Our technicians repair servers that have no screen or keyboard of their own, and now wheel a monitor trolley to each one. We want a KVM to USB adapter: a pocket unit that lets a laptop act as screen, keyboard and mouse of one server.

1. Volume is 10,000 a year. Factory cost is at most 70 dollars, with at most 5 of that for everything except electronics, connectors and cable.
2. The server offers a DE-15 VGA port with 4-40 UNC jack posts 25.0 mm apart, which may end 1.0 mm short of the plug's flange, and a USB type A port up to 200 mm away in any direction.
3. Our laptop cables end in a USB mini-B plug with a body up to 10.6 x 8.5 mm.
4. Small things get lost. The kit may have one loose item at most.
5. There is no shelf. The unit hangs from the video port and reaches no more than 300 mm below it.
6. It is fitted and removed by hand, without tools, while the server runs.
7. Video goes up to 1920 x 1200 at 60 Hz, over a 480 Mbit/s laptop link, with no software on the server.
8. Power is 5 V from either computer's USB port, 500 mA at most.
9. The body, with anything stiff that sticks out of it, stays within 150 x 85 x 18 mm. The kit weighs at most 200 g with a 1.8 m laptop cable.
10. Each server connection takes a 40 N pull. The laptop socket takes a 35 N push, and 40 N across the plug 20 mm outside the socket's mouth.
11. Room air is 0 to 40 °C. The outside stays below 70 °C, the enclosure material is UL 94 V-0, and emissions meet CISPR 32 Class A.
12. The state of keyboard, video and laptop link shows from above.

## Design

## What hanging from a video port demands

The unit has no shelf, so its weight, about 1.7 N at 170 g, hangs on the VGA plug. The handling loads are much larger: 40 N on either lead, and 40 N across the laptop's plug. That last one is a wrench of 40 x 20 = 800 N·mm at the socket's mouth.

Full-rate video at 16 bits a pixel is 1920 x 1200 x 60 x 16 = 2.2 Gbit/s, against a 480 Mbit/s link. The board therefore has to compress the picture. It needs a video converter, a programmable chip with frame memory, a high-speed USB controller, and a controller that the server sees as keyboard and mouse; none of these is in the model yet. At 5 V and 500 mA, all of this gives off 2.5 W at most.

## One body, two unequal leads

| Choice | Alternative | Why it loses |
|---|---|---|
| Leads fixed to the body | Sockets and separate cables | Three loose cables; one loose item is allowed |
| Body on a short lead | Body plugged straight into the VGA port | A 74 mm body covers 20 mm on each side of a 34 mm plug, where other ports sit |
| 76 mm video lead, 385 mm USB lead | Both 385 mm | The unit would hang about 540 mm below the port |
| as above | Both 76 mm | A USB port 200 mm above the VGA port needs up to 360 mm |
| Plastic case | Aluminium at the same wall | About 20,000 mm² x 1.5 mm is 30 cm³: 81 g against 32 g, which takes the kit from 170 to about 219 g |

The video lead has 22 mm free before its ferrite and 54 mm behind it. The 54 mm allows a quarter turn at 54 / 1.57 = 34 mm radius, nearly six cable diameters. Below the port this gives 34 (turn) + 39 (ferrite cover) + 22 + 19 (relief) + 114 (body) = 228 mm.

Both server leads leave one end and the laptop socket is at the other. The laptop cable then hangs down, clear of the server's plugs.

With a USB port 200 mm below the VGA port, the USB lead has slack. Its relief's tip is 95 mm down, so a loose loop could reach (95 + 200 + 385) / 2 = 340 mm, which is 40 mm too low. The lead therefore carries a hook-and-loop tie. One 120 mm turn held in it leaves 265 mm of lead, and the loop then ends at (95 + 200 + 265) / 2 = 280 mm at most. That turn is 38 mm across, a bend radius of six cable diameters. The tie needs about 25 mm to go round both strands, and the rest of its 60 mm tail grips. Its closed eye is glued to the jacket beside the relief. If the glue lets go, the eye still can't pass the relief or the plug, so the tie can't get lost.

## A thin case around one board

The body is 115 x 74 mm and 14.5 mm high at the crown, split 4.5 mm above its underside. The arched roof leaves 8.3 mm over the middle of the board and 3.5 mm at its long edges, so tall parts go in the middle. One 105 x 62 x 1.6 mm board is to hold everything.

Roof and floor are 1.5 mm thick. The sides are 2.4 mm at the seam, because the lap joint needs a 1.0 mm lip, 0.2 mm of play and 1.2 mm of outer wall.

Four 2.2 x 8 mm screws pass through the bottom shell and the board and form their own threads in the top shell's bosses. Brass inserts would allow repeated opening, but nothing inside is serviced, so under the 5 dollar limit they aren't worth their cost. The same limit leads to two moulded shells with no paint and no separate end plates.

## The laptop socket takes the abuse

The mini-B socket has four shell legs soldered through the board. With an upward wrench, pivoting on the socket's rear edge, the two front legs alone would carry 40 x 29.2 / 5.9 = 198 N. The top shell's window therefore passes 0.15 mm above the socket. Once that gap closes, the window carries 40 x 29.2 / 8.5 = 137 N on about 6.5 mm² of its 1 mm wall, or 21 MPa, about half of ABS's yield stress.

For the 35 N push, the screws clamp the board between bosses. If it slips, it meets the screw shanks after 0.25 mm and three end ribs after 0.3 mm. The ribs alone would see 35 / 4.8 = 7 MPa.

The pocket round the socket is 12 x 9.2 mm at the seam, for the 10.6 x 8.5 mm plug body.

## Keeping a pull away from the solder

Each lead has a soft relief moulded on its jacket. The 1.3 mm end wall sits in the relief's 1.5 mm groove, and a 15 mm wide flange stands behind a 10.2 mm opening. That leaves 2.4 mm of overlap on each side, about 33 mm² in all, so 40 N gives 1.2 MPa. On the thinner cable the bond covers π x 3.2 x 23.4 = 235 mm², or 0.17 MPa. Inside, the cores arch over with slack before they reach their holes.

## Screws meant to stay captive

Each thumbscrew has a 2.1 mm groove in its 2.84 mm shank. A 3 mm long land of the VGA hood, with a 2.4 mm bore, runs in that groove and allows 4.2 mm of travel. Undone, the tip is flush with the flange. Done up, it reaches 4.2 mm past it, so at least 3.2 mm enters the post. The 6 mm knobs stand behind the hood, where fingers reach them.

## How the pieces are made

| Piece | Material | Process | What it asks of the shape |
|---|---|---|---|
| Top and bottom shells | ABS V-0 | Injection moulding | Draft; end openings and recesses open to the seam, so no slides |
| Light pipe | Clear PC | Injection moulding, polished tool | Tapered pins on one bar |
| Two reliefs, ferrite cover, two hoods | TPE | Moulded over cable and connectors | Parting through the cable's axis, drafted flanks |
| Thumbscrews | C10C steel, nickel plated | Cold heading, rolled thread and knurl, turned groove | Stepped round shape |
| Rating label | PET | Die cutting | Round corners |
| Board | FR-4, six layers | Laminating, routing, reflow | Bays at the leads, slots for socket legs |

Soft PVC would bond more readily to the PVC jackets. Its plasticiser can stress-crack ABS, though, and the reliefs press on the ABS end wall. One TPE, in a grade made to adhere to PVC, serves all five mouldings.

Turning the thumbscrews from 6 mm bar would cut away half the metal: about 595 of 1,216 mm³ remains. At 20,000 a year, heading suits the cost limit better.

Bought parts are the cables, DE-15 and USB A connectors, mini-B socket, ferrite sleeve, case screws and the polyester cable tie. The tie counts against the 5 dollars. The ferrite is there to cut emissions from the video lead.

## Assembly

1. Thread the ferrite on the video cable and the tie on the USB cable, then fit both connectors.
2. Mould the hoods, cover and reliefs. Push the thumbscrews through the soft lands. Glue the tie beside the USB relief.
3. Reflow the board, fit the socket and solder in the leads' cores.
4. Press the light pipe into the top shell.
5. Lay board and leads in the bottom shell, close it and drive four screws.
6. Test the unit and stick on the label.

## Check against the brief

| Need | Verdict |
|---|---|
| 1. Cost | Not costed; both limits need quotes before release. Served by two unpainted shells, self-formed threads and headed thumbscrews |
| 2. Server ports | Met: screws 25.0 mm apart; 2.7 mm of full thread, over four turns, in the furthest post. USB reach needs at most 95 + 200 up, 43 inward and 21 sideways, or 359 of 385 mm |
| 3. Laptop plug | Met: 12 x 9.2 mm pocket |
| 4. Loose items | The laptop cable only, if the thumbscrews stay captive, which isn't shown |
| 5. Hanging | Met: the body ends 228 mm down. With a low USB port, that lead loops to 280 mm at most once a turn of it is in the tie; left untied, it could reach 340 mm and miss the 300, so the instructions must call for the turn |
| 6. By hand | Met by layout; changeover on a running server to be tested |
| 7. Video and link | To be tested |
| 8. Power | Not shown: the chips' currents have to be added up against 500 mA. A switch that lets either port feed the board, but not the other port, isn't in the model yet |
| 9. Size | Met: 133 x 74 x 14.5 mm over the reliefs, of 150 x 85 x 18 mm |
| 9. Mass | Estimate 170 g with the cable; to be weighed |
| 10. Lead pull | To be tested, above all the bond of TPE to PVC |
| 10. Socket push | Met: 7 MPa on the ribs, and 35 / (4 x 1.5 x 0.4) = 15 MPa of shear in the socket's legs; ABS yields near 40 MPa, brass shears above 200 |
| 10. Socket wrench | To be tested; the sideways case is still to be worked out |
| 11. Heat | To be tested. 2.5 W / (0.020 m² x 10 W/m²K) gives a 12.5 K mean rise, about 53 °C; the wall over the hottest chip will be warmer, by a rise to be worked out once the chips are placed |
| 11. Flame class | Open for the shells: the ABS grade must hold V-0 at their thinnest, 1.0 mm; the TPE that fills the lead openings is to be confirmed |
| 11. Emissions | To be tested |
| 12. Indicators | Three light pins in the roof serve this, but their LEDs and marks to tell them apart aren't in the model yet; light leaking between them is to be tested |

These weak spots stay open:

- The socket's solder takes the wrench until the 0.15 mm gap closes. With a downward wrench, the rear legs carry about 40 x 21.4 / 6.9 = 124 N between them. This and the 198 N upward must be checked against the solder's strength, and the legs or window changed if it falls short.
- The thumbscrews tighten against soft TPE, which will creep, so they may need a second turn. A hard bush from stem to flange has to take the load.
- The step that keeps each thumbscrew captive is only 0.22 mm a side. Its pull-out force is to be worked out, and the land stiffened if fingers can reach it.
- The seam closes and the board is clamped only if the board is 1.6 mm thick. A board 0.1 mm thicker holds the seam open by that much, and a thinner one is loose. Boards commonly vary by 10%, so the bosses need tips that crush to fit.
- There are no vents and no seals. The case sheds its heat through the walls, and it must stay dry.

design.py (build123d, millimetres) builds the pieces and their assembly, and ends with product, the parts list, where each made piece names the folder of its shop programs. Its other words: bodies: what moves as one, the first standing still; joins: how the copies of a body hold; joints: a tree, each at 0 in the pose drawn; stops: copies that meet at the end of a range; cables: drawn only; order: each copy with the way it comes from, and how far; show: about six seconds of the product at work; along: threaded on before the wire is fixed; yearly: how many are made in a year; spec: the ratings, loads, sizes and flows of such a product; tools: tool points with their payload.

FILE: design.py
"""KVM to USB laptop crash cart adapter."""
from math import asin, cos, sin, sqrt

from build123d import *


# Case: flat underneath, round along the sides, arched on top
LENGTH, WIDTH, HEIGHT, SIDE_R = 115, 74, 14.5, 4.5
SEAM, TOP, BOTTOM = SIDE_R, 1, -1
WALL, DRAFT, ROOT_R = 1.5, 1, 0.4
RIM, RIM_DEPTH, RIM_R, END_WALL = 1, 1, 0.4, 1.3
END_X = LENGTH / 2 - RIM_DEPTH
SIDE_WALL, LIP, LIP_H, PLAY = 2.4, 1, 1, 0.2  # lap joint along both sides
RIB, RIB_XS, STOP_YS, BOARD_PLAY = 1, (-40, 0, 40), (-19, 0, 19), 0.3  # ribs round the board
POCKET_W, POCKET_H, POCKET_R, POCKET_FLOOR = 12, 9.2, 1.5, 1  # takes a mini-B plug's body, 10.6 x 8.5
PINHOLE, LED_X, LED_Y, LED_PITCH = 1.4, -39.5, 26, 5
LED_SPOTS = [(LED_X + k * LED_PITCH, LED_Y) for k in (-1, 0, 1)]
SCREWS = [(x, y) for x in (-48, 46) for y in (-21, 21)]
SCREW_D, SCREW_L, HEAD_D, HEAD_H, SEAT_Z = 2.2, 8, 4.2, 1.8, 2
PILOT, LEAD_IN, CLEAR, BOSS_D, FOOT_D = 1.8, 0.4, 2.7, 4.4, 7
LABEL_L, LABEL_W, LABEL_R, LABEL_T, LABEL_SINK = 50, 30, 2, 0.1, 0.2

# Board and what stands on it
BOARD_X0, BOARD_X1, BOARD_W, BOARD_T, BOARD_R, BOARD_Z = -54, 51, 62, 1.6, 2, 3.1
BOARD_TOP = BOARD_Z + BOARD_T
BAY_L, BAY_W = 6, 10  # cut out before each lead, so that its cores rise clear of the board's edge
SOCKET_X, SOCKET_L, SOCKET_W, SOCKET_H, SOCKET_SHEET = -55.4, 9.2, 7.7, 3.9, 0.4  # USB 2.0 mini-B: 6.9 x 3.1 inside
SOCKET_Z, FLARE, WINDOW_PLAY = BOARD_TOP + SOCKET_H / 2, 0.2, 0.15  # the window backs the socket against a wrenched plug
LEG_W, LEG_L, LEG_SLOT = 1.5, 2.2, (2, 1)  # the shell's four legs are soldered through the board
LEGS = [(x, s * (SOCKET_W - SOCKET_SHEET) / 2) for x in (3.3, 8.3) for s in (-1, 1)]  # from the mouth
PIPE_D, PIPE_TIP, PIPE_GAP, PIPE_SINK = 2.2, PINHOLE + 0.05, 1.2, 0.2  # light pipe
BAR_Z, BAR_L, BAR_T, BAR_FOOT = 2, 17, 1.2, 4

# Leads
LEAD_Y, LEAD_Z, VIDEO_D, USB_D = 10.5, 5.8, 6, 3.2
RELIEF_L, RELIEF_ROOT, RELIEF_TIP, RELIEF_R = 19, (15, 8.4), (11, 8), 2.5
NECK, FLANGE_T, SNUG = (10, 8), 3, 0.1  # groove and flange that the end wall catches
JACKET_X = END_X - END_WALL - SNUG - FLANGE_T
TIE_X, TIE_W, TIE_L, TIE_T = RELIEF_L + 2, 10, 63, 1  # gathers the USB lead's slack; its length is from the lead's axis
CORE_D, CORE_L, CORE_BORE = 14.2, 28.5, 6.4  # ferrite
COVER_D, COVER_L, COVER_R, COLLARS = 18.5, 33, 2, ((11, 1.5), (8, 3))
GROOVES, GROOVE_PITCH, GROOVE_W = 7, 2.6, 0.8  # the cover's far end mirrors the near one
SLOT_X, SLOT_W, SLOT_OFF = 12.5, 1.4, 3.5
FERRITE_AT = Location((115, -20.5, 10), (0, 0, -15)) * Rot(0, -3, 0) * Rot(-12, 0, 0)

# Video plug: DE-15 male to IEC 60807-3, with 4-40 UNC screws
DE_FLANGE, DE_FLANGE_T, DE_MOUTH, DE_DEPTH, DE_SHEET = (30.8, 12.5), 0.8, (16.9, 8.4), 5.9, 0.4
DE_PIN, DE_PIN_L, DE_PITCH, DE_ROW, DE_SPAN, DE_HOLE = 1, 5, 2.29, 1.98, 25, 3.1
DE_FIRST = -4.315  # pins 1 and 11, from the middle; pin 6 lies half a pitch further out
CAN, CAN_L = (15, 9), 25
EARS, EAR_L, WAIST, HOOD_L, BOOT_L = (34, 14), 13, (19, 13), 27, 10
THREAD_D, THREAD_PITCH, THREAD_L, BLANK_D, POINT = 2.84, 0.635, 5.5, 2.43, 0.5
BORE_D, BORE_L, GROOVE_D = 2.4, 3, 2.1  # the hood's narrow land runs in a groove of the plain shank, so the screw is captive
STEM_D, STEM_L = 4.4, HOOD_L - EAR_L + 1  # brings the knob out behind the hood
KNOB_D, KNOB_L, KNOB_CHAMFER, KNOB_SLOT = 6, 10, 0.5, (0.8, 1)
SCREW_TRAVEL = 4.2  # from flush with the flange; 3.2 to 3.9 of it enters the server's post
SHANK_L = DE_FLANGE_T + EAR_L + SCREW_TRAVEL
GROOVE_Z = SHANK_L - BORE_L - SCREW_TRAVEL
VGA_AT = Location((219, -56, EARS[1] / 2), (0, 0, -22))

# Keyboard and mouse plug: USB 2.0 type A
A_SHELL, A_FREE, A_IN, A_SHEET = (12, 4.5), 12, 16, 0.3
A_HOOD, A_HOOD_L = (15.6, 7.8), 18  # the standard allows 16 x 8
USB_AT = Location((88, 97, A_HOOD[1] / 2), (0, 0, 180))
USB_WAY = [(103, 10, 6), (118, 8.5, 6), (132, 5, 6), (147, -4, 6), (175, -13, 3.5), (220, -7, 2), (255, 38, 2), (234, 85, 2), (180, 97, 2)]  # about 385 of free lead
CRIMP_L = 4  # of jacket inside each connector
KEY = (3, 7, 0.8)  # dents in each connector's can, which its hood fills

# Solder holes for the cores, in two rows
HOLE_X, HOLE_PITCH, TAIL_Z = 36.3, 2.54, 9.5  # the tails, about 20 long, arch up to TAIL_Z and lie slack
VIDEO_CORES = ["DDC_SDA", "DDC_SCL", "HSYNC", "VSYNC", "BLUE", "GND", "GREEN", "GND", "GND", "GND", "RED", "GND", None, "DDC_5V"]
USB_CORES = ["GND", "GND", "SERVER_DM", None, "SERVER_DP", "VBUS_SERVER"]


def roof(y, inset=0):
    """Height of the arch at y."""
    reach, rise = WIDTH / 2 - SIDE_R, HEIGHT - 2 * SIDE_R
    radius = (reach**2 + rise**2) / (2 * rise) + SIDE_R
    return HEIGHT - radius + sqrt((radius - inset) ** 2 - y**2)


def prism(inset):
    """The case's section, less inset all round, running well past both ends."""
    reach, rise, r = WIDTH / 2 - SIDE_R, HEIGHT - 2 * SIDE_R, SIDE_R - inset
    lean = asin(2 * reach * rise / (reach**2 + rise**2))
    y, z = reach + r * sin(lean), SEAM + r * cos(lean)
    with BuildPart() as p:
        with BuildSketch(Plane.YZ):
            with BuildLine():
                ThreePointArc((-y, z), (0, HEIGHT - inset), (y, z))
                Line((-reach, inset), (reach, inset))
                for s in (-1, 1):
                    ThreePointArc((s * y, z), (s * (reach + r), SEAM), (s * reach, inset))
            make_face()
        extrude(amount=LENGTH, both=True)
    return p.part


def block(x0, x1, width, height, y=0, z=SEAM, radius=0, draft=DRAFT):
    """A block that narrows away from z, up or down, with its far edges along x rounded."""
    with BuildPart() as p:
        with BuildSketch(Plane.XY.offset(z)), Locations(((x0 + x1) / 2, y)):
            Rectangle(abs(x1 - x0), width)
        extrude(amount=abs(height), dir=(0, 0, height), taper=draft)
        if radius:
            fillet(p.edges().filter_by(Axis.X).group_by(Axis.Z)[-1 if height > 0 else 0], radius)
    return p.part


def posts(spots, d, z, height, draft=DRAFT):
    """Round posts, d across at z, that narrow away from there."""
    with BuildPart() as p:
        with BuildSketch(Plane.XY.offset(z)), Locations(*spots):
            Circle(d / 2)
        extrude(amount=abs(height), dir=(0, 0, height), taper=draft)
    return p.part


def outside(side):
    with BuildPart() as p:
        add(prism(0) & block(-LENGTH / 2, LENGTH / 2, 2 * WIDTH, side * HEIGHT))
        fillet([e for e in p.edges() if abs(e.center().X) > END_X and abs(e.center().Z - SEAM) > 0.1], RIM_R)
    return p.part


def end_recesses(side):
    """The room behind the rim at each end; the near one has the pocket for the laptop's plug."""
    near, far = (prism(RIM) & block(s * END_X, s * LENGTH, 2 * WIDTH, side * HEIGHT) for s in (-1, 1))
    return near + block(-LENGTH / 2, END_WALL - END_X, POCKET_W, SOCKET_Z + side * POCKET_H / 2 - SEAM, radius=POCKET_R), far


def shell(side, fittings):
    """One half of the case: its wall, the fittings in it, and both end walls with their openings."""
    deep, inner, pocket_x = side * HEIGHT, END_X - END_WALL, END_WALL - END_X
    stops = [block(BOARD_X1 + BOARD_PLAY, END_X, RIB, deep, y, draft=-DRAFT / 2) for y in STOP_YS]  # they stop the board and brace the wall beside the leads
    with BuildPart() as room:
        add(prism(WALL))
        add(block(-inner, inner, WIDTH - 2 * SIDE_WALL, deep), mode=Mode.INTERSECT)
        fillet([e for e in room.edges() if abs(e.center().X) > inner - 1 and abs(e.center().Z - SEAM) > 0.1], ROOT_R)
        add(block(-LENGTH, pocket_x + POCKET_FLOOR, POCKET_W + 2 * END_WALL, deep, draft=-DRAFT), mode=Mode.SUBTRACT)
        add(fittings + stops, mode=Mode.SUBTRACT)
        wall = max((f for f in room.faces() if abs(f.center().Z - SEAM) > 1), key=lambda f: f.area)
        fillet([e for ring in wall.inner_wires() for e in ring.edges()], ROOT_R)
    with BuildPart() as p:
        add(outside(side))
        add([room.part, *end_recesses(side)], mode=Mode.SUBTRACT)
        for s in (-1, 1):
            add(block(inner - 1, END_X + RIM_DEPTH / 2, NECK[0] + 2 * SNUG, LEAD_Z + side * NECK[1] / 2 - SEAM, s * LEAD_Y, radius=RELIEF_R - 0.5), mode=Mode.SUBTRACT)
    return p.part


def make_top_shell():
    with BuildPart() as p:
        add(shell(TOP, [posts(SCREWS, BOSS_D, BOARD_TOP, HEIGHT, -DRAFT / 2)]))
        add(posts(SCREWS, PILOT, BOARD_TOP, SEAT_Z + SCREW_L + 0.8 - BOARD_TOP, 0), mode=Mode.SUBTRACT)
        add(posts(SCREWS, PILOT + 2 * LEAD_IN, BOARD_TOP, 2 * LEAD_IN, 45), mode=Mode.SUBTRACT)
        add(posts(LED_SPOTS, PINHOLE, SEAM, HEIGHT, 0), mode=Mode.SUBTRACT)
        add(block(-END_X, SOCKET_X + 3, SOCKET_W + 2 * WINDOW_PLAY, BOARD_TOP + SOCKET_H + WINDOW_PLAY - SEAM, radius=0.6), mode=Mode.SUBTRACT)
        for s in (-1, 1):  # rebates for the lips
            add(block(BOARD_X0, -BOARD_X0, 2 * (LIP + PLAY), LIP_H + PLAY, s * (WIDTH / 2 - SIDE_WALL)), mode=Mode.SUBTRACT)
    return p.part


def underside_recesses():
    with BuildPart() as p:
        with BuildSketch():
            RectangleRounded(LABEL_L + 1, LABEL_W + 1, LABEL_R + 0.5)
        extrude(amount=LABEL_SINK)
        add(posts(SCREWS, HEAD_D + 0.5, 0, SEAT_Z))
    return p.part


def make_bottom_shell():
    down = -SEAM
    ribs = [block(x - RIB / 2, x + RIB / 2, 10, down, s * (BOARD_W / 2 + BOARD_PLAY + 5), draft=-DRAFT) for x in RIB_XS for s in (-1, 1)]
    with BuildPart() as p:
        add(shell(BOTTOM, [posts(SCREWS, FOOT_D, BOARD_Z, down, -DRAFT), *ribs]))
        add(underside_recesses(), mode=Mode.SUBTRACT)
        add(posts(SCREWS, CLEAR, 0, BOARD_Z, 0), mode=Mode.SUBTRACT)
        for s in (-1, 1):
            add(block(BOARD_X0 + BOARD_PLAY, -BOARD_X0 - BOARD_PLAY, LIP, LIP_H, s * (WIDTH / 2 - SIDE_WALL + LIP / 2)))
    return p.part


def make_label():
    with BuildPart() as p:
        with BuildSketch():
            RectangleRounded(LABEL_L, LABEL_W, LABEL_R)
        extrude(amount=LABEL_T)
    return p.part


def make_board():
    with BuildPart() as p:
        with BuildSketch():
            with Locations(((BOARD_X0 + BOARD_X1) / 2, 0)):
                RectangleRounded(BOARD_X1 - BOARD_X0, BOARD_W, BOARD_R)
            with Locations(*SCREWS):
                Circle(CLEAR / 2, mode=Mode.SUBTRACT)
            with Locations((BOARD_X1, -LEAD_Y), (BOARD_X1, LEAD_Y)):
                RectangleRounded(2 * BAY_L, BAY_W, BOARD_R, mode=Mode.SUBTRACT)
            with Locations((SOCKET_X, 0)), Locations(*LEGS):
                SlotOverall(*LEG_SLOT, mode=Mode.SUBTRACT)
        extrude(amount=BOARD_T)
    return p.part


def make_light_pipe():
    """Three tapered pins on a slim bar. Their tips are pressed into the pinholes; two feet stand on the board, at z = 0."""
    neck = roof(LED_Y + PIPE_D / 2, WALL) - BOARD_TOP
    pins = [(x - LED_X, 0) for x, _ in LED_SPOTS]
    with BuildPart() as p:
        add(block(-BAR_L / 2, BAR_L / 2, BAR_T, BAR_T, z=BAR_Z))
        add([block(s * BAR_L / 2, s * (BAR_L / 2 - BAR_T), BAR_FOOT, h, z=BAR_Z) for s in (-1, 1) for h in (-BAR_Z, BAR_T)])
        add(posts(pins, PIPE_D, BAR_Z, PIPE_GAP - BAR_Z))
        with Locations((0, 0, BAR_Z)), Locations(*pins):
            Cone(PIPE_D / 2, PIPE_TIP / 2, neck - BAR_Z, align=(Align.CENTER, Align.CENTER, Align.MIN))
        add(posts(pins, PIPE_TIP, neck, 2 * WALL, 0))
        add(Pos(0, -LED_Y, -BOARD_TOP) * prism(PIPE_SINK), mode=Mode.INTERSECT)  # the tips follow the arch
    return p.part


def socket_section(inset):
    w, step = SOCKET_W / 2, 0.55
    half = [(w - step, 0), (w - step, 1.5), (w, 2.2), (w, SOCKET_H)]
    with BuildSketch(Plane.YZ) as s:
        Polygon(*half, *[(-y, z) for y, z in half[::-1]], align=None)
        fillet(s.vertices(), 0.6)
        offset(amount=-inset)
    return s.sketch


def make_socket_shell():
    """USB 2.0 mini-B receptacle, with its mouth at x = 0 and its underside at z = 0."""
    with BuildPart() as p:
        extrude(socket_section(0), SOCKET_L, dir=(1, 0, 0))
        loft([socket_section(0), socket_section(-FLARE).moved(Pos(-FLARE))])
        loft([socket_section(SOCKET_SHEET), socket_section(SOCKET_SHEET - FLARE / 2).moved(Pos(-FLARE))], mode=Mode.SUBTRACT)
        with Locations((0, 0, -LEG_L)), Locations(*LEGS):
            Box(LEG_W, SOCKET_SHEET, LEG_L + SOCKET_H - 1, align=(Align.CENTER, Align.CENTER, Align.MIN))
        extrude(socket_section(SOCKET_SHEET), SOCKET_L, dir=(1, 0, 0), mode=Mode.SUBTRACT)
    return p.part


def make_socket_insert():
    with BuildPart() as p:
        extrude(socket_section(SOCKET_SHEET).moved(Pos(SOCKET_L)), 2.7, dir=(-1, 0, 0))
        with Locations((SOCKET_L / 2, 0, 2.2)):  # tongue; its five contacts, their legs and the two pegs are left out
            Box(SOCKET_L - 1, 5.2, 1.5)
    return p.part


def oblong(x, size, radius):
    """A section across x of an overmould: flat above and below, its flanks drafted from z = 0."""
    w, h = size[0] / 2, size[1] / 2
    lean = h * 0.035  # 2 degrees
    with BuildSketch(Plane.YZ.offset(x)) as s:
        Polygon((w, 0), (w - lean, h), (lean - w, h), (-w, 0), (lean - w, -h), (w - lean, -h), align=None)
        fillet([v for v in s.vertices() if abs(v.Y) > h / 2], radius)
    return s.sketch


def rod(d, x0, x1, y=0):
    return Solid.make_cylinder(d / 2, x1 - x0, Plane((x0, y, 0), z_dir=(1, 0, 0)))


def make_relief(cable_d):
    """Strain relief, with x = 0 at the outer face of the end wall."""
    inner = -END_WALL - SNUG
    with BuildPart() as p:
        nose = [v - 1.2 for v in RELIEF_TIP]
        loft([oblong(SNUG, RELIEF_ROOT, RELIEF_R), oblong(RELIEF_L - 0.8, RELIEF_TIP, RELIEF_R), oblong(RELIEF_L, nose, RELIEF_R - 0.6)], ruled=True)
        extrude(oblong(inner, NECK, RELIEF_R), END_WALL + 2 * SNUG, dir=(1, 0, 0))
        extrude(oblong(inner, RELIEF_ROOT, RELIEF_R), FLANGE_T, dir=(-1, 0, 0))
        add(rod(cable_d, -RELIEF_L, RELIEF_L), mode=Mode.SUBTRACT)
    return p.part


def make_tie():
    """Hook-and-loop tie, its eye closed round the USB lead, with x = 0 at the outer face of the end wall."""
    with BuildPart() as p:
        with BuildSketch(Plane.YZ.offset(TIE_X)):
            Circle(USB_D / 2 + TIE_T)
            with Locations((TIE_L / 2, 0)):
                Rectangle(TIE_L, TIE_T)
            Circle(USB_D / 2, mode=Mode.SUBTRACT)
        extrude(amount=TIE_W)
    return p.part


def make_ferrite():
    with BuildPart() as p:
        with BuildSketch(Plane.YZ):
            Circle(CORE_D / 2)
            Circle(CORE_BORE / 2, mode=Mode.SUBTRACT)
        extrude(amount=CORE_L / 2, both=True)
    return p.part


def make_ferrite_cover():
    with BuildPart() as p:
        with BuildSketch() as s:
            RectangleRounded(COVER_L, COVER_D, COVER_R)
            for d, out in COLLARS:
                RectangleRounded(COVER_L + 2 * out, d, 0.8)
            with GridLocations(GROOVE_PITCH, COVER_D + GROOVE_W / 4, GROOVES, 2):
                Circle(GROOVE_W / 2, mode=Mode.SUBTRACT)
            Rectangle(CORE_L, CORE_D, mode=Mode.SUBTRACT)
            split(bisect_by=Plane.XZ.offset(-VIDEO_D / 2), keep=Keep.BOTTOM)
        revolve(axis=Axis.X)
        reach = SLOT_OFF + COVER_D / 2  # slots, left by the blades that centre the ferrite in the mould
        with Locations((0, 0, -reach), (0, 0, reach)), GridLocations(2 * SLOT_X, 2 * reach, 2, 2):
            Box(SLOT_W, COVER_D, COVER_D, mode=Mode.SUBTRACT)
    return p.part


def dent(x, height):
    """The keys in the top and the underside of a connector's can."""
    return [block(x - KEY[0] / 2, x + KEY[0] / 2, KEY[1], -s * KEY[2], z=s * height / 2) for s in (-1, 1)]


def vga_can():
    with BuildPart() as p:
        extrude(oblong(0, CAN, 2), CAN_L, dir=(-1, 0, 0))
        add(dent(-(EAR_L + CAN_L) / 2, CAN[1]), mode=Mode.SUBTRACT)
    return p.part


def make_vga_connector():
    """DE-15 male with its screening can; x = 0 is the back of the flange."""
    with BuildPart() as p:
        with BuildSketch(Plane.YZ):
            RectangleRounded(*DE_FLANGE, 1)
            with GridLocations(DE_SPAN, 0, 2, 1):
                Circle(DE_HOLE / 2, mode=Mode.SUBTRACT)
        extrude(amount=DE_FLANGE_T)
        with BuildSketch(Plane.YZ.offset(DE_FLANGE_T)) as mouth:
            Trapezoid(DE_MOUTH[0] + 1, DE_MOUTH[1], 80, rotation=180)  # the round corners take 1 off its width
            fillet(mouth.vertices(), 2.5)
            inner = mouth.sketch_local
            offset(amount=DE_SHEET)
            add(inner, mode=Mode.SUBTRACT)
        extrude(amount=DE_DEPTH)
        with BuildSketch(Plane.YZ.offset(DE_FLANGE_T)):
            with Locations(*[(DE_FIRST + (k if row else k - 0.5) * DE_PITCH, row * DE_ROW) for row in (-1, 0, 1) for k in range(5)]):
                Circle(DE_PIN / 2)
        pins = extrude(amount=DE_PIN_L)
        chamfer(pins.edges().group_by(Axis.X)[-1], DE_PIN / 4)
        add(vga_can())
        add(rod(VIDEO_D, -CAN_L, CRIMP_L - CAN_L), mode=Mode.SUBTRACT)
    return p.part


def boot(x, d, cable_d):
    """The grooved, tapering tail of a hood, from x backward."""
    with BuildPart() as p:
        with BuildSketch():
            root, tip = Vector(x, d / 2), Vector(x - BOOT_L, cable_d / 2 + 1.1)
            Polygon((x + 2, 0), (x + 2, d / 2), root, tip, (tip.X, 0), align=None)
            with Locations(*[root + (tip - root) * k / 4 for k in (1, 2, 3)]):
                Circle(GROOVE_W / 2, mode=Mode.SUBTRACT)
        revolve(axis=Axis.X)
    return p.part


def grip(x, height):
    """Three finger grooves across the top of a hood, and three underneath."""
    with BuildPart() as p:
        with BuildSketch(Plane.XZ), Locations((x, 0)), GridLocations(GROOVE_PITCH, height + 1.2, 3, 2):
            Circle(1)
        extrude(amount=EARS[0], both=True)
    return p.part


def screw_bores():
    """Wide where thread and shank run, with the narrow land at the back."""
    step = BORE_L - EAR_L
    return [rod(DE_HOLE, step, 0, s * DE_SPAN / 2) + rod(BORE_D, -EAR_L, step, s * DE_SPAN / 2) for s in (-1, 1)]


def make_vga_hood():
    with BuildPart() as p:
        for size, length, corner, edge in ((EARS, EAR_L, 5, 1.2), (WAIST, HOOD_L, 4, 2.5)):
            extrude(oblong(0, size, corner), length, dir=(-1, 0, 0))
            fillet(p.faces().sort_by(Axis.X)[0].edges(), edge)
        add(boot(-HOOD_L, WAIST[1] - 2.5, VIDEO_D))
        add(vga_can(), mode=Mode.SUBTRACT)
        add([grip(-(EAR_L + CAN_L) / 2, WAIST[1]), rod(VIDEO_D, -HOOD_L - BOOT_L, 0), *screw_bores()], mode=Mode.SUBTRACT)
    return p.part

def make_thumbscrew():
    """4-40 UNC, with its tip at z = 0."""
    knob_z = SHANK_L + STEM_L
    end = knob_z + KNOB_L  # the knob's rolled knurl is drawn smooth
    outline = [(0, 0), (THREAD_D - 2 * POINT, 0), (THREAD_D, POINT), (THREAD_D, THREAD_L), (BLANK_D, THREAD_L), (BLANK_D, THREAD_L + THREAD_PITCH),
               (THREAD_D, THREAD_L + 2 * THREAD_PITCH), (THREAD_D, GROOVE_Z), (GROOVE_D, GROOVE_Z), (GROOVE_D, SHANK_L), (STEM_D, SHANK_L),
               (STEM_D, knob_z), (KNOB_D, knob_z), (KNOB_D, end - KNOB_CHAMFER), (KNOB_D - 2 * KNOB_CHAMFER, end), (0, end)]
    with BuildPart() as p:
        with BuildSketch(Plane.XZ):
            Polygon(*[(d / 2, z) for d, z in outline], align=None)
        revolve(axis=Axis.Z)
        with Locations((0, 0, end)):
            Box(KNOB_D, KNOB_SLOT[0], 2 * KNOB_SLOT[1], mode=Mode.SUBTRACT)
    return p.part

def a_shell(x0, x1):
    with BuildPart() as p:
        with BuildSketch(Plane.YZ.offset(x0)):
            RectangleRounded(*A_SHELL, 0.5)
        extrude(amount=x1 - x0)
        add(dent(-A_IN / 2, A_SHELL[1]), mode=Mode.SUBTRACT)
    return p.part


def make_usb_connector():
    """USB 2.0 type A plug; x = 0 is the front of its hood."""
    w, h = A_SHELL
    with BuildPart() as p:
        add(a_shell(-A_IN, A_FREE))
        with Locations((A_FREE, 0, h / 2 - A_SHEET)):
            Box(8.7, w - 2 * A_SHEET, 1.95, align=(Align.MAX, Align.CENTER, Align.MAX), mode=Mode.SUBTRACT)
        with Locations((A_FREE - 6.2, 0, h / 2)), GridLocations(0, 6, 1, 2):  # windows for the socket's fingers
            Box(2, 2.5, 1, mode=Mode.SUBTRACT)
        add(rod(USB_D, -A_IN, CRIMP_L - A_IN), mode=Mode.SUBTRACT)
    return p.part


def make_usb_hood():
    with BuildPart() as p:
        extrude(oblong(0, A_HOOD, 2.5), A_HOOD_L, dir=(-1, 0, 0))
        fillet(p.faces().sort_by(Axis.X)[0].edges(), 1.8)
        add(boot(-A_HOOD_L, A_HOOD[1] - 1, USB_D))
        add([grip(-A_IN / 2, A_HOOD[1]), a_shell(-A_IN, 0), rod(USB_D, -A_HOOD_L - BOOT_L, 0)], mode=Mode.SUBTRACT)
    return p.part


def cable(d, straights, way=()):
    """A jacket that runs straight through each moulding (place, from x, to x) and curves between them."""
    with BuildPart() as p:
        with BuildLine() as path:
            runs = [Line((at * Pos(x0)).position, (at * Pos(x1)).position) for at, x0, x1 in straights]
            for a, b in zip(runs, runs[1:]):
                Spline(a @ 1, *way, b @ 0, tangents=(a % 1, b % 0))
        with BuildSketch(Plane(runs[0] @ 0, z_dir=runs[0] % 0)):
            Circle(d / 2)
        sweep(path=path.wire())
    return p.part


def relief_at(side):
    return Location((END_X, side * LEAD_Y, LEAD_Z))


def make_video_cable():
    reach = COVER_L / 2 + COLLARS[-1][1]
    return cable(VIDEO_D, [(relief_at(-1), JACKET_X - END_X, RELIEF_L), (FERRITE_AT, -reach, reach), (VGA_AT, -HOOD_L - BOOT_L, CRIMP_L - CAN_L)])


def make_usb_cable():
    return cable(USB_D, [(relief_at(1), JACKET_X - END_X, TIE_X + TIE_W), (USB_AT, -A_HOOD_L - BOOT_L, CRIMP_L - A_IN)], USB_WAY)


def make_screw():
    with BuildPart() as p:
        with BuildSketch(Plane.XZ) as s:
            Polygon((0, -SCREW_L), (0.2, -SCREW_L), (SCREW_D / 2, 1.8 - SCREW_L), (SCREW_D / 2, 0), (HEAD_D / 2, 0), (HEAD_D / 2, HEAD_H), (0, HEAD_H), align=None)
            fillet(s.vertices().group_by(Axis.Y)[-1].sort_by(Axis.X)[-1], 0.8)
        revolve(axis=Axis.Z)
        with Locations((0, 0, HEAD_H)), PolarLocations(0, 2, angular_range=180):
            Box(2.2, 0.5, 2, mode=Mode.SUBTRACT)
    return p.part


def core_holes(side, cores):
    """Where each core of a lead is soldered into the board."""
    return [(HOLE_X + k % 2 * HOLE_PITCH, side * LEAD_Y + (k // 2 - (len(cores) - 2) / 4) * HOLE_PITCH) for k in range(len(cores))]


def core_wires(side, cores, cable_d):
    """The cores of a lead: out of its jacket, up through the bay, and down into their holes; the upper ones go to the far row."""
    y0, spread, wires = side * LEAD_Y, cable_d / len(cores) / 2, []
    for k, (x, y) in enumerate(core_holes(side, cores)):
        low = k % 2
        through = [([JACKET_X, y0 + (y - y0) * spread, LEAD_Z + (0.5 - low) * cable_d / 3], [-1, 0, 0]),
                   ([x + 4, (y0 + 4 * y) / 5, TAIL_Z - low], [-1, (y - y0) / 15, 0]), ([x, y, BOARD_TOP], [0, 0, -1])]
        if cores[k]:
            wires.append({"d": 0.8, "finish": "grey rubber", "through": [["case", *point] for point in through]})
    return wires


def thumbscrew_at(side):
    return VGA_AT * Location((DE_FLANGE_T, side * DE_SPAN / 2, 0), (0, -90, 0))


if __name__ == "__main__":
    screw, thumbscrew = make_screw(), make_thumbscrew()
    assembly = Compound(children=[
        Location((0, 0, 0)) * make_bottom_shell(),  # Bottom shell-1
        Location((0, 0, 0)) * make_top_shell(),  # Top shell-1
        Location((0, 0, LABEL_SINK - LABEL_T)) * make_label(),  # Rating label-1
        Location((0, 0, BOARD_Z)) * make_board(),  # Circuit board-1
        Location((SOCKET_X, 0, BOARD_TOP)) * make_socket_shell(),  # Mini-B socket-1
        Location((SOCKET_X, 0, BOARD_TOP)) * make_socket_insert(),  # Mini-B insert-1
        Location((LED_X, LED_Y, BOARD_TOP)) * make_light_pipe(),  # Light pipe-1
        *[Location((x, y, SEAT_Z), (180, 0, 0)) * screw for x, y in SCREWS],  # Case screw
        Location((0, 0, 0)) * make_video_cable(),  # Video cable-1
        relief_at(-1) * make_relief(VIDEO_D),  # Video strain relief-1
        FERRITE_AT * make_ferrite(),  # Ferrite-1
        FERRITE_AT * make_ferrite_cover(),  # Ferrite cover-1
        VGA_AT * make_vga_connector(),  # VGA connector-1
        VGA_AT * make_vga_hood(),  # VGA hood-1
        *[thumbscrew_at(s) * thumbscrew for s in (-1, 1)],  # Thumbscrew
        Location((0, 0, 0)) * make_usb_cable(),  # USB cable-1
        relief_at(1) * make_relief(USB_D),  # USB strain relief-1
        relief_at(1) * make_tie(),  # Cable tie-1
        USB_AT * make_usb_connector(),  # USB connector-1
        USB_AT * make_usb_hood(),  # USB hood-1
    ])

BLACK, SOFT_BLACK = "#262927 plastic", "#2b2c2c plastic"
MINI_B = "USB 2.0 mini-B receptacle with through-hole shell legs, 30 V 1 A"
VGA_WAY, USB_PLUG_WAY = (list(Plane(at).x_dir) for at in (VGA_AT, USB_AT))
VGA_BACK = [-v for v in VGA_WAY]
product = {
    "name": "KVM to USB laptop crash cart adapter",
    "yearly": 10000,
    "pieces": {
        "Bottom shell": {"folder": "bottom_shell", "material": "ABS V0", "finish": BLACK},
        "Top shell": {"folder": "top_shell", "material": "ABS V0", "finish": BLACK},
        "Rating label": {"folder": "label", "material": "PET", "finish": "light grey plastic"},
        "Circuit board": {"folder": "board", "material": "FR4"},
        "Light pipe": {"folder": "light_pipe", "material": "PC", "finish": "clear"},
        "Video strain relief": {"folder": "video_relief", "material": "TPE", "finish": SOFT_BLACK},
        "USB strain relief": {"folder": "usb_relief", "material": "TPE", "finish": SOFT_BLACK},
        "Ferrite cover": {"folder": "ferrite_cover", "material": "TPE", "finish": SOFT_BLACK},
        "VGA hood": {"folder": "vga_hood", "material": "TPE", "finish": SOFT_BLACK},
        "USB hood": {"folder": "usb_hood", "material": "TPE", "finish": SOFT_BLACK},
        "Thumbscrew": {"folder": "thumbscrew", "material": "cold-heading steel C10C", "finish": "nickel"},
        "Case screw": {"bought": f"TAPPING {SCREW_D}x{SCREW_L}"},
        "Mini-B socket": {"bought": MINI_B, "material": "brass", "finish": "nickel", "grams": 0.6},
        "Mini-B insert": {"bought": MINI_B, "material": "LCP", "finish": "black plastic", "grams": 0.2},
        "Video cable": {"bought": "VGA cable 6 mm, 3 coax 75 ohm + 6 cores, screened", "material": "PVC", "finish": "black rubber", "grams": 9},
        "USB cable": {"bought": "USB 2.0 cable 3.2 mm, 4 cores, screened", "material": "PVC", "finish": "black rubber", "grams": 8},
        "Ferrite": {"bought": f"ferrite sleeve {CORE_D} x {CORE_BORE} x {CORE_L}", "material": "ferrite", "finish": "black", "grams": 17},
        "Cable tie": {"bought": f"hook-and-loop cable tie {TIE_W} x {TIE_L}, with a sewn eye for {USB_D} mm cable", "material": "PET", "finish": "black plastic", "grams": 0.5},
        "VGA connector": {"bought": "DE-15 male solder connector with screening can", "material": "steel", "finish": "nickel", "grams": 9},
        "USB connector": {"bought": "USB 2.0 type A solder plug, 30 V 1.5 A", "material": "steel", "finish": "nickel", "inside": "white plastic", "grams": 3},
    },
    "bodies": {"case": ["Bottom shell-1"], "screw 1": ["Thumbscrew-1"], "screw 2": ["Thumbscrew-2"]},
    "joins": [
        ["Rating label-1", "Bottom shell-1", "glue"],
        ["Cable tie-1", "USB cable-1", "glue"],
        ["Mini-B socket-1", "Circuit board-1", "solder"],
        ["Light pipe-1", "Top shell-1", "press"],
        # Each can is crimped on its jacket; the cores are soldered to the contacts inside it, and to the board
        ["VGA connector-1", "Video cable-1", "crimp"],
        ["USB connector-1", "USB cable-1", "crimp"],
        *[[f"{name}-1", "Video cable-1", "overmould"] for name in ("Video strain relief", "Ferrite cover", "VGA hood")],
        *[[f"{name}-1", "USB cable-1", "overmould"] for name in ("USB strain relief", "USB hood")],
        ["Ferrite cover-1", "Ferrite-1", "overmould"],
        ["VGA hood-1", "VGA connector-1", "overmould"],
        ["USB hood-1", "USB connector-1", "overmould"],
    ],
    # The screws turn and slide freely in the hood; only the server's posts, left out here, tie the two by their pitch
    "joints": [{"name": f"lock {k}", "type": "turn-slide", "on": "case", "moves": f"screw {k}", "at": list(thumbscrew_at(s).position), "axis": VGA_WAY, "range": [0, SCREW_TRAVEL]}
               for k, s in ((1, -1), (2, 1))],
    "stops": [{"joint": f"lock {k}.slide", "at": at, "between": [f"Thumbscrew-{k}", "VGA hood-1"]} for k in (1, 2) for at in (0, SCREW_TRAVEL)],
    "cables": core_wires(-1, VIDEO_CORES, VIDEO_D) + core_wires(1, USB_CORES, USB_D),
    "order": [
        {"group": "video lead", "steps": [
            {"put": ["Video cable-1"]},
            {"put": ["Ferrite-1"], "along": "Video cable-1"},
            {"put": ["VGA connector-1"], "from": VGA_WAY, "travel": 10},
            *[{"put": [f"{name}-1"], "from": [0, 0, 1], "travel": 20} for name in ("VGA hood", "Ferrite cover", "Video strain relief")],
            {"put": ["Thumbscrew-1", "Thumbscrew-2"], "from": VGA_BACK, "travel": 25}]},  # they are pushed through the soft lands, which close into their grooves
        {"group": "usb lead", "steps": [
            {"put": ["USB cable-1"]},
            {"put": ["Cable tie-1"], "along": "USB cable-1"},  # glued once the relief is moulded
            {"put": ["USB connector-1"], "from": USB_PLUG_WAY, "travel": 10},
            *[{"put": [f"{name}-1"], "from": [0, 0, 1], "travel": 20} for name in ("USB hood", "USB strain relief")]]},
        {"group": "board", "steps": [
            {"put": ["Circuit board-1"]},
            {"put": ["Mini-B socket-1", "Mini-B insert-1"], "from": [0, 0, 1], "travel": 10}]},
        {"group": "lid", "steps": [
            {"put": ["Top shell-1"]},
            {"put": ["Light pipe-1"], "from": [0, 0, -1], "travel": 15}]},
        {"put": ["Bottom shell-1"]},
        {"put": ["@board", "@video lead", "@usb lead"], "from": [0, 0, 1], "travel": 20},  # between the ribs, with the cores soldered in
        {"put": ["@lid"], "from": [0, 0, 1], "travel": 20},
        {"put": [f"Case screw-{k + 1}" for k in range(len(SCREWS))], "from": [0, 0, -1], "travel": 15},
        {"put": ["Rating label-1"], "from": [0, 0, -1], "travel": 5},
    ],
    "show": [
        {"move": {f"lock {k}.{how}": to for k in (1, 2) for how, to in (("slide", SCREW_TRAVEL), ("turn", 360 * SCREW_TRAVEL / THREAD_PITCH))}, "seconds": 3},
        {"light": True, "seconds": 3},
    ],
    "spec": {
        "volts": 5, "watts": 2.5,
        "grams": 170,
        "mates": [["Mini-B socket-1", "USB mini-B"], ["USB connector-1", "USB A"], ["VGA connector-1", "DE-15"], ["Thumbscrew-1", "4-40 UNC"]],
        # Lock 2 is undone as well as lock 1, and both USB plugs are pulled too
        "swap": {"pull": VGA_BACK, "grip": "VGA hood-1", "release": "lock 1", "tools": False, "undo": ["Thumbscrew-1", "Thumbscrew-2"]},
        "loads": [{"on": "Video strain relief-1", "newtons": 40, "way": [1, 0, 0]}, {"on": "USB strain relief-1", "newtons": 40, "way": [1, 0, 0]},
                  {"on": "Mini-B socket-1", "newtons": 35, "way": [1, 0, 0]},
                  {"on": "Mini-B socket-1", "newtons": 40, "way": [0, 0, 1], "at": [SOCKET_X - 20, 0, SOCKET_Z]}],
    },
}
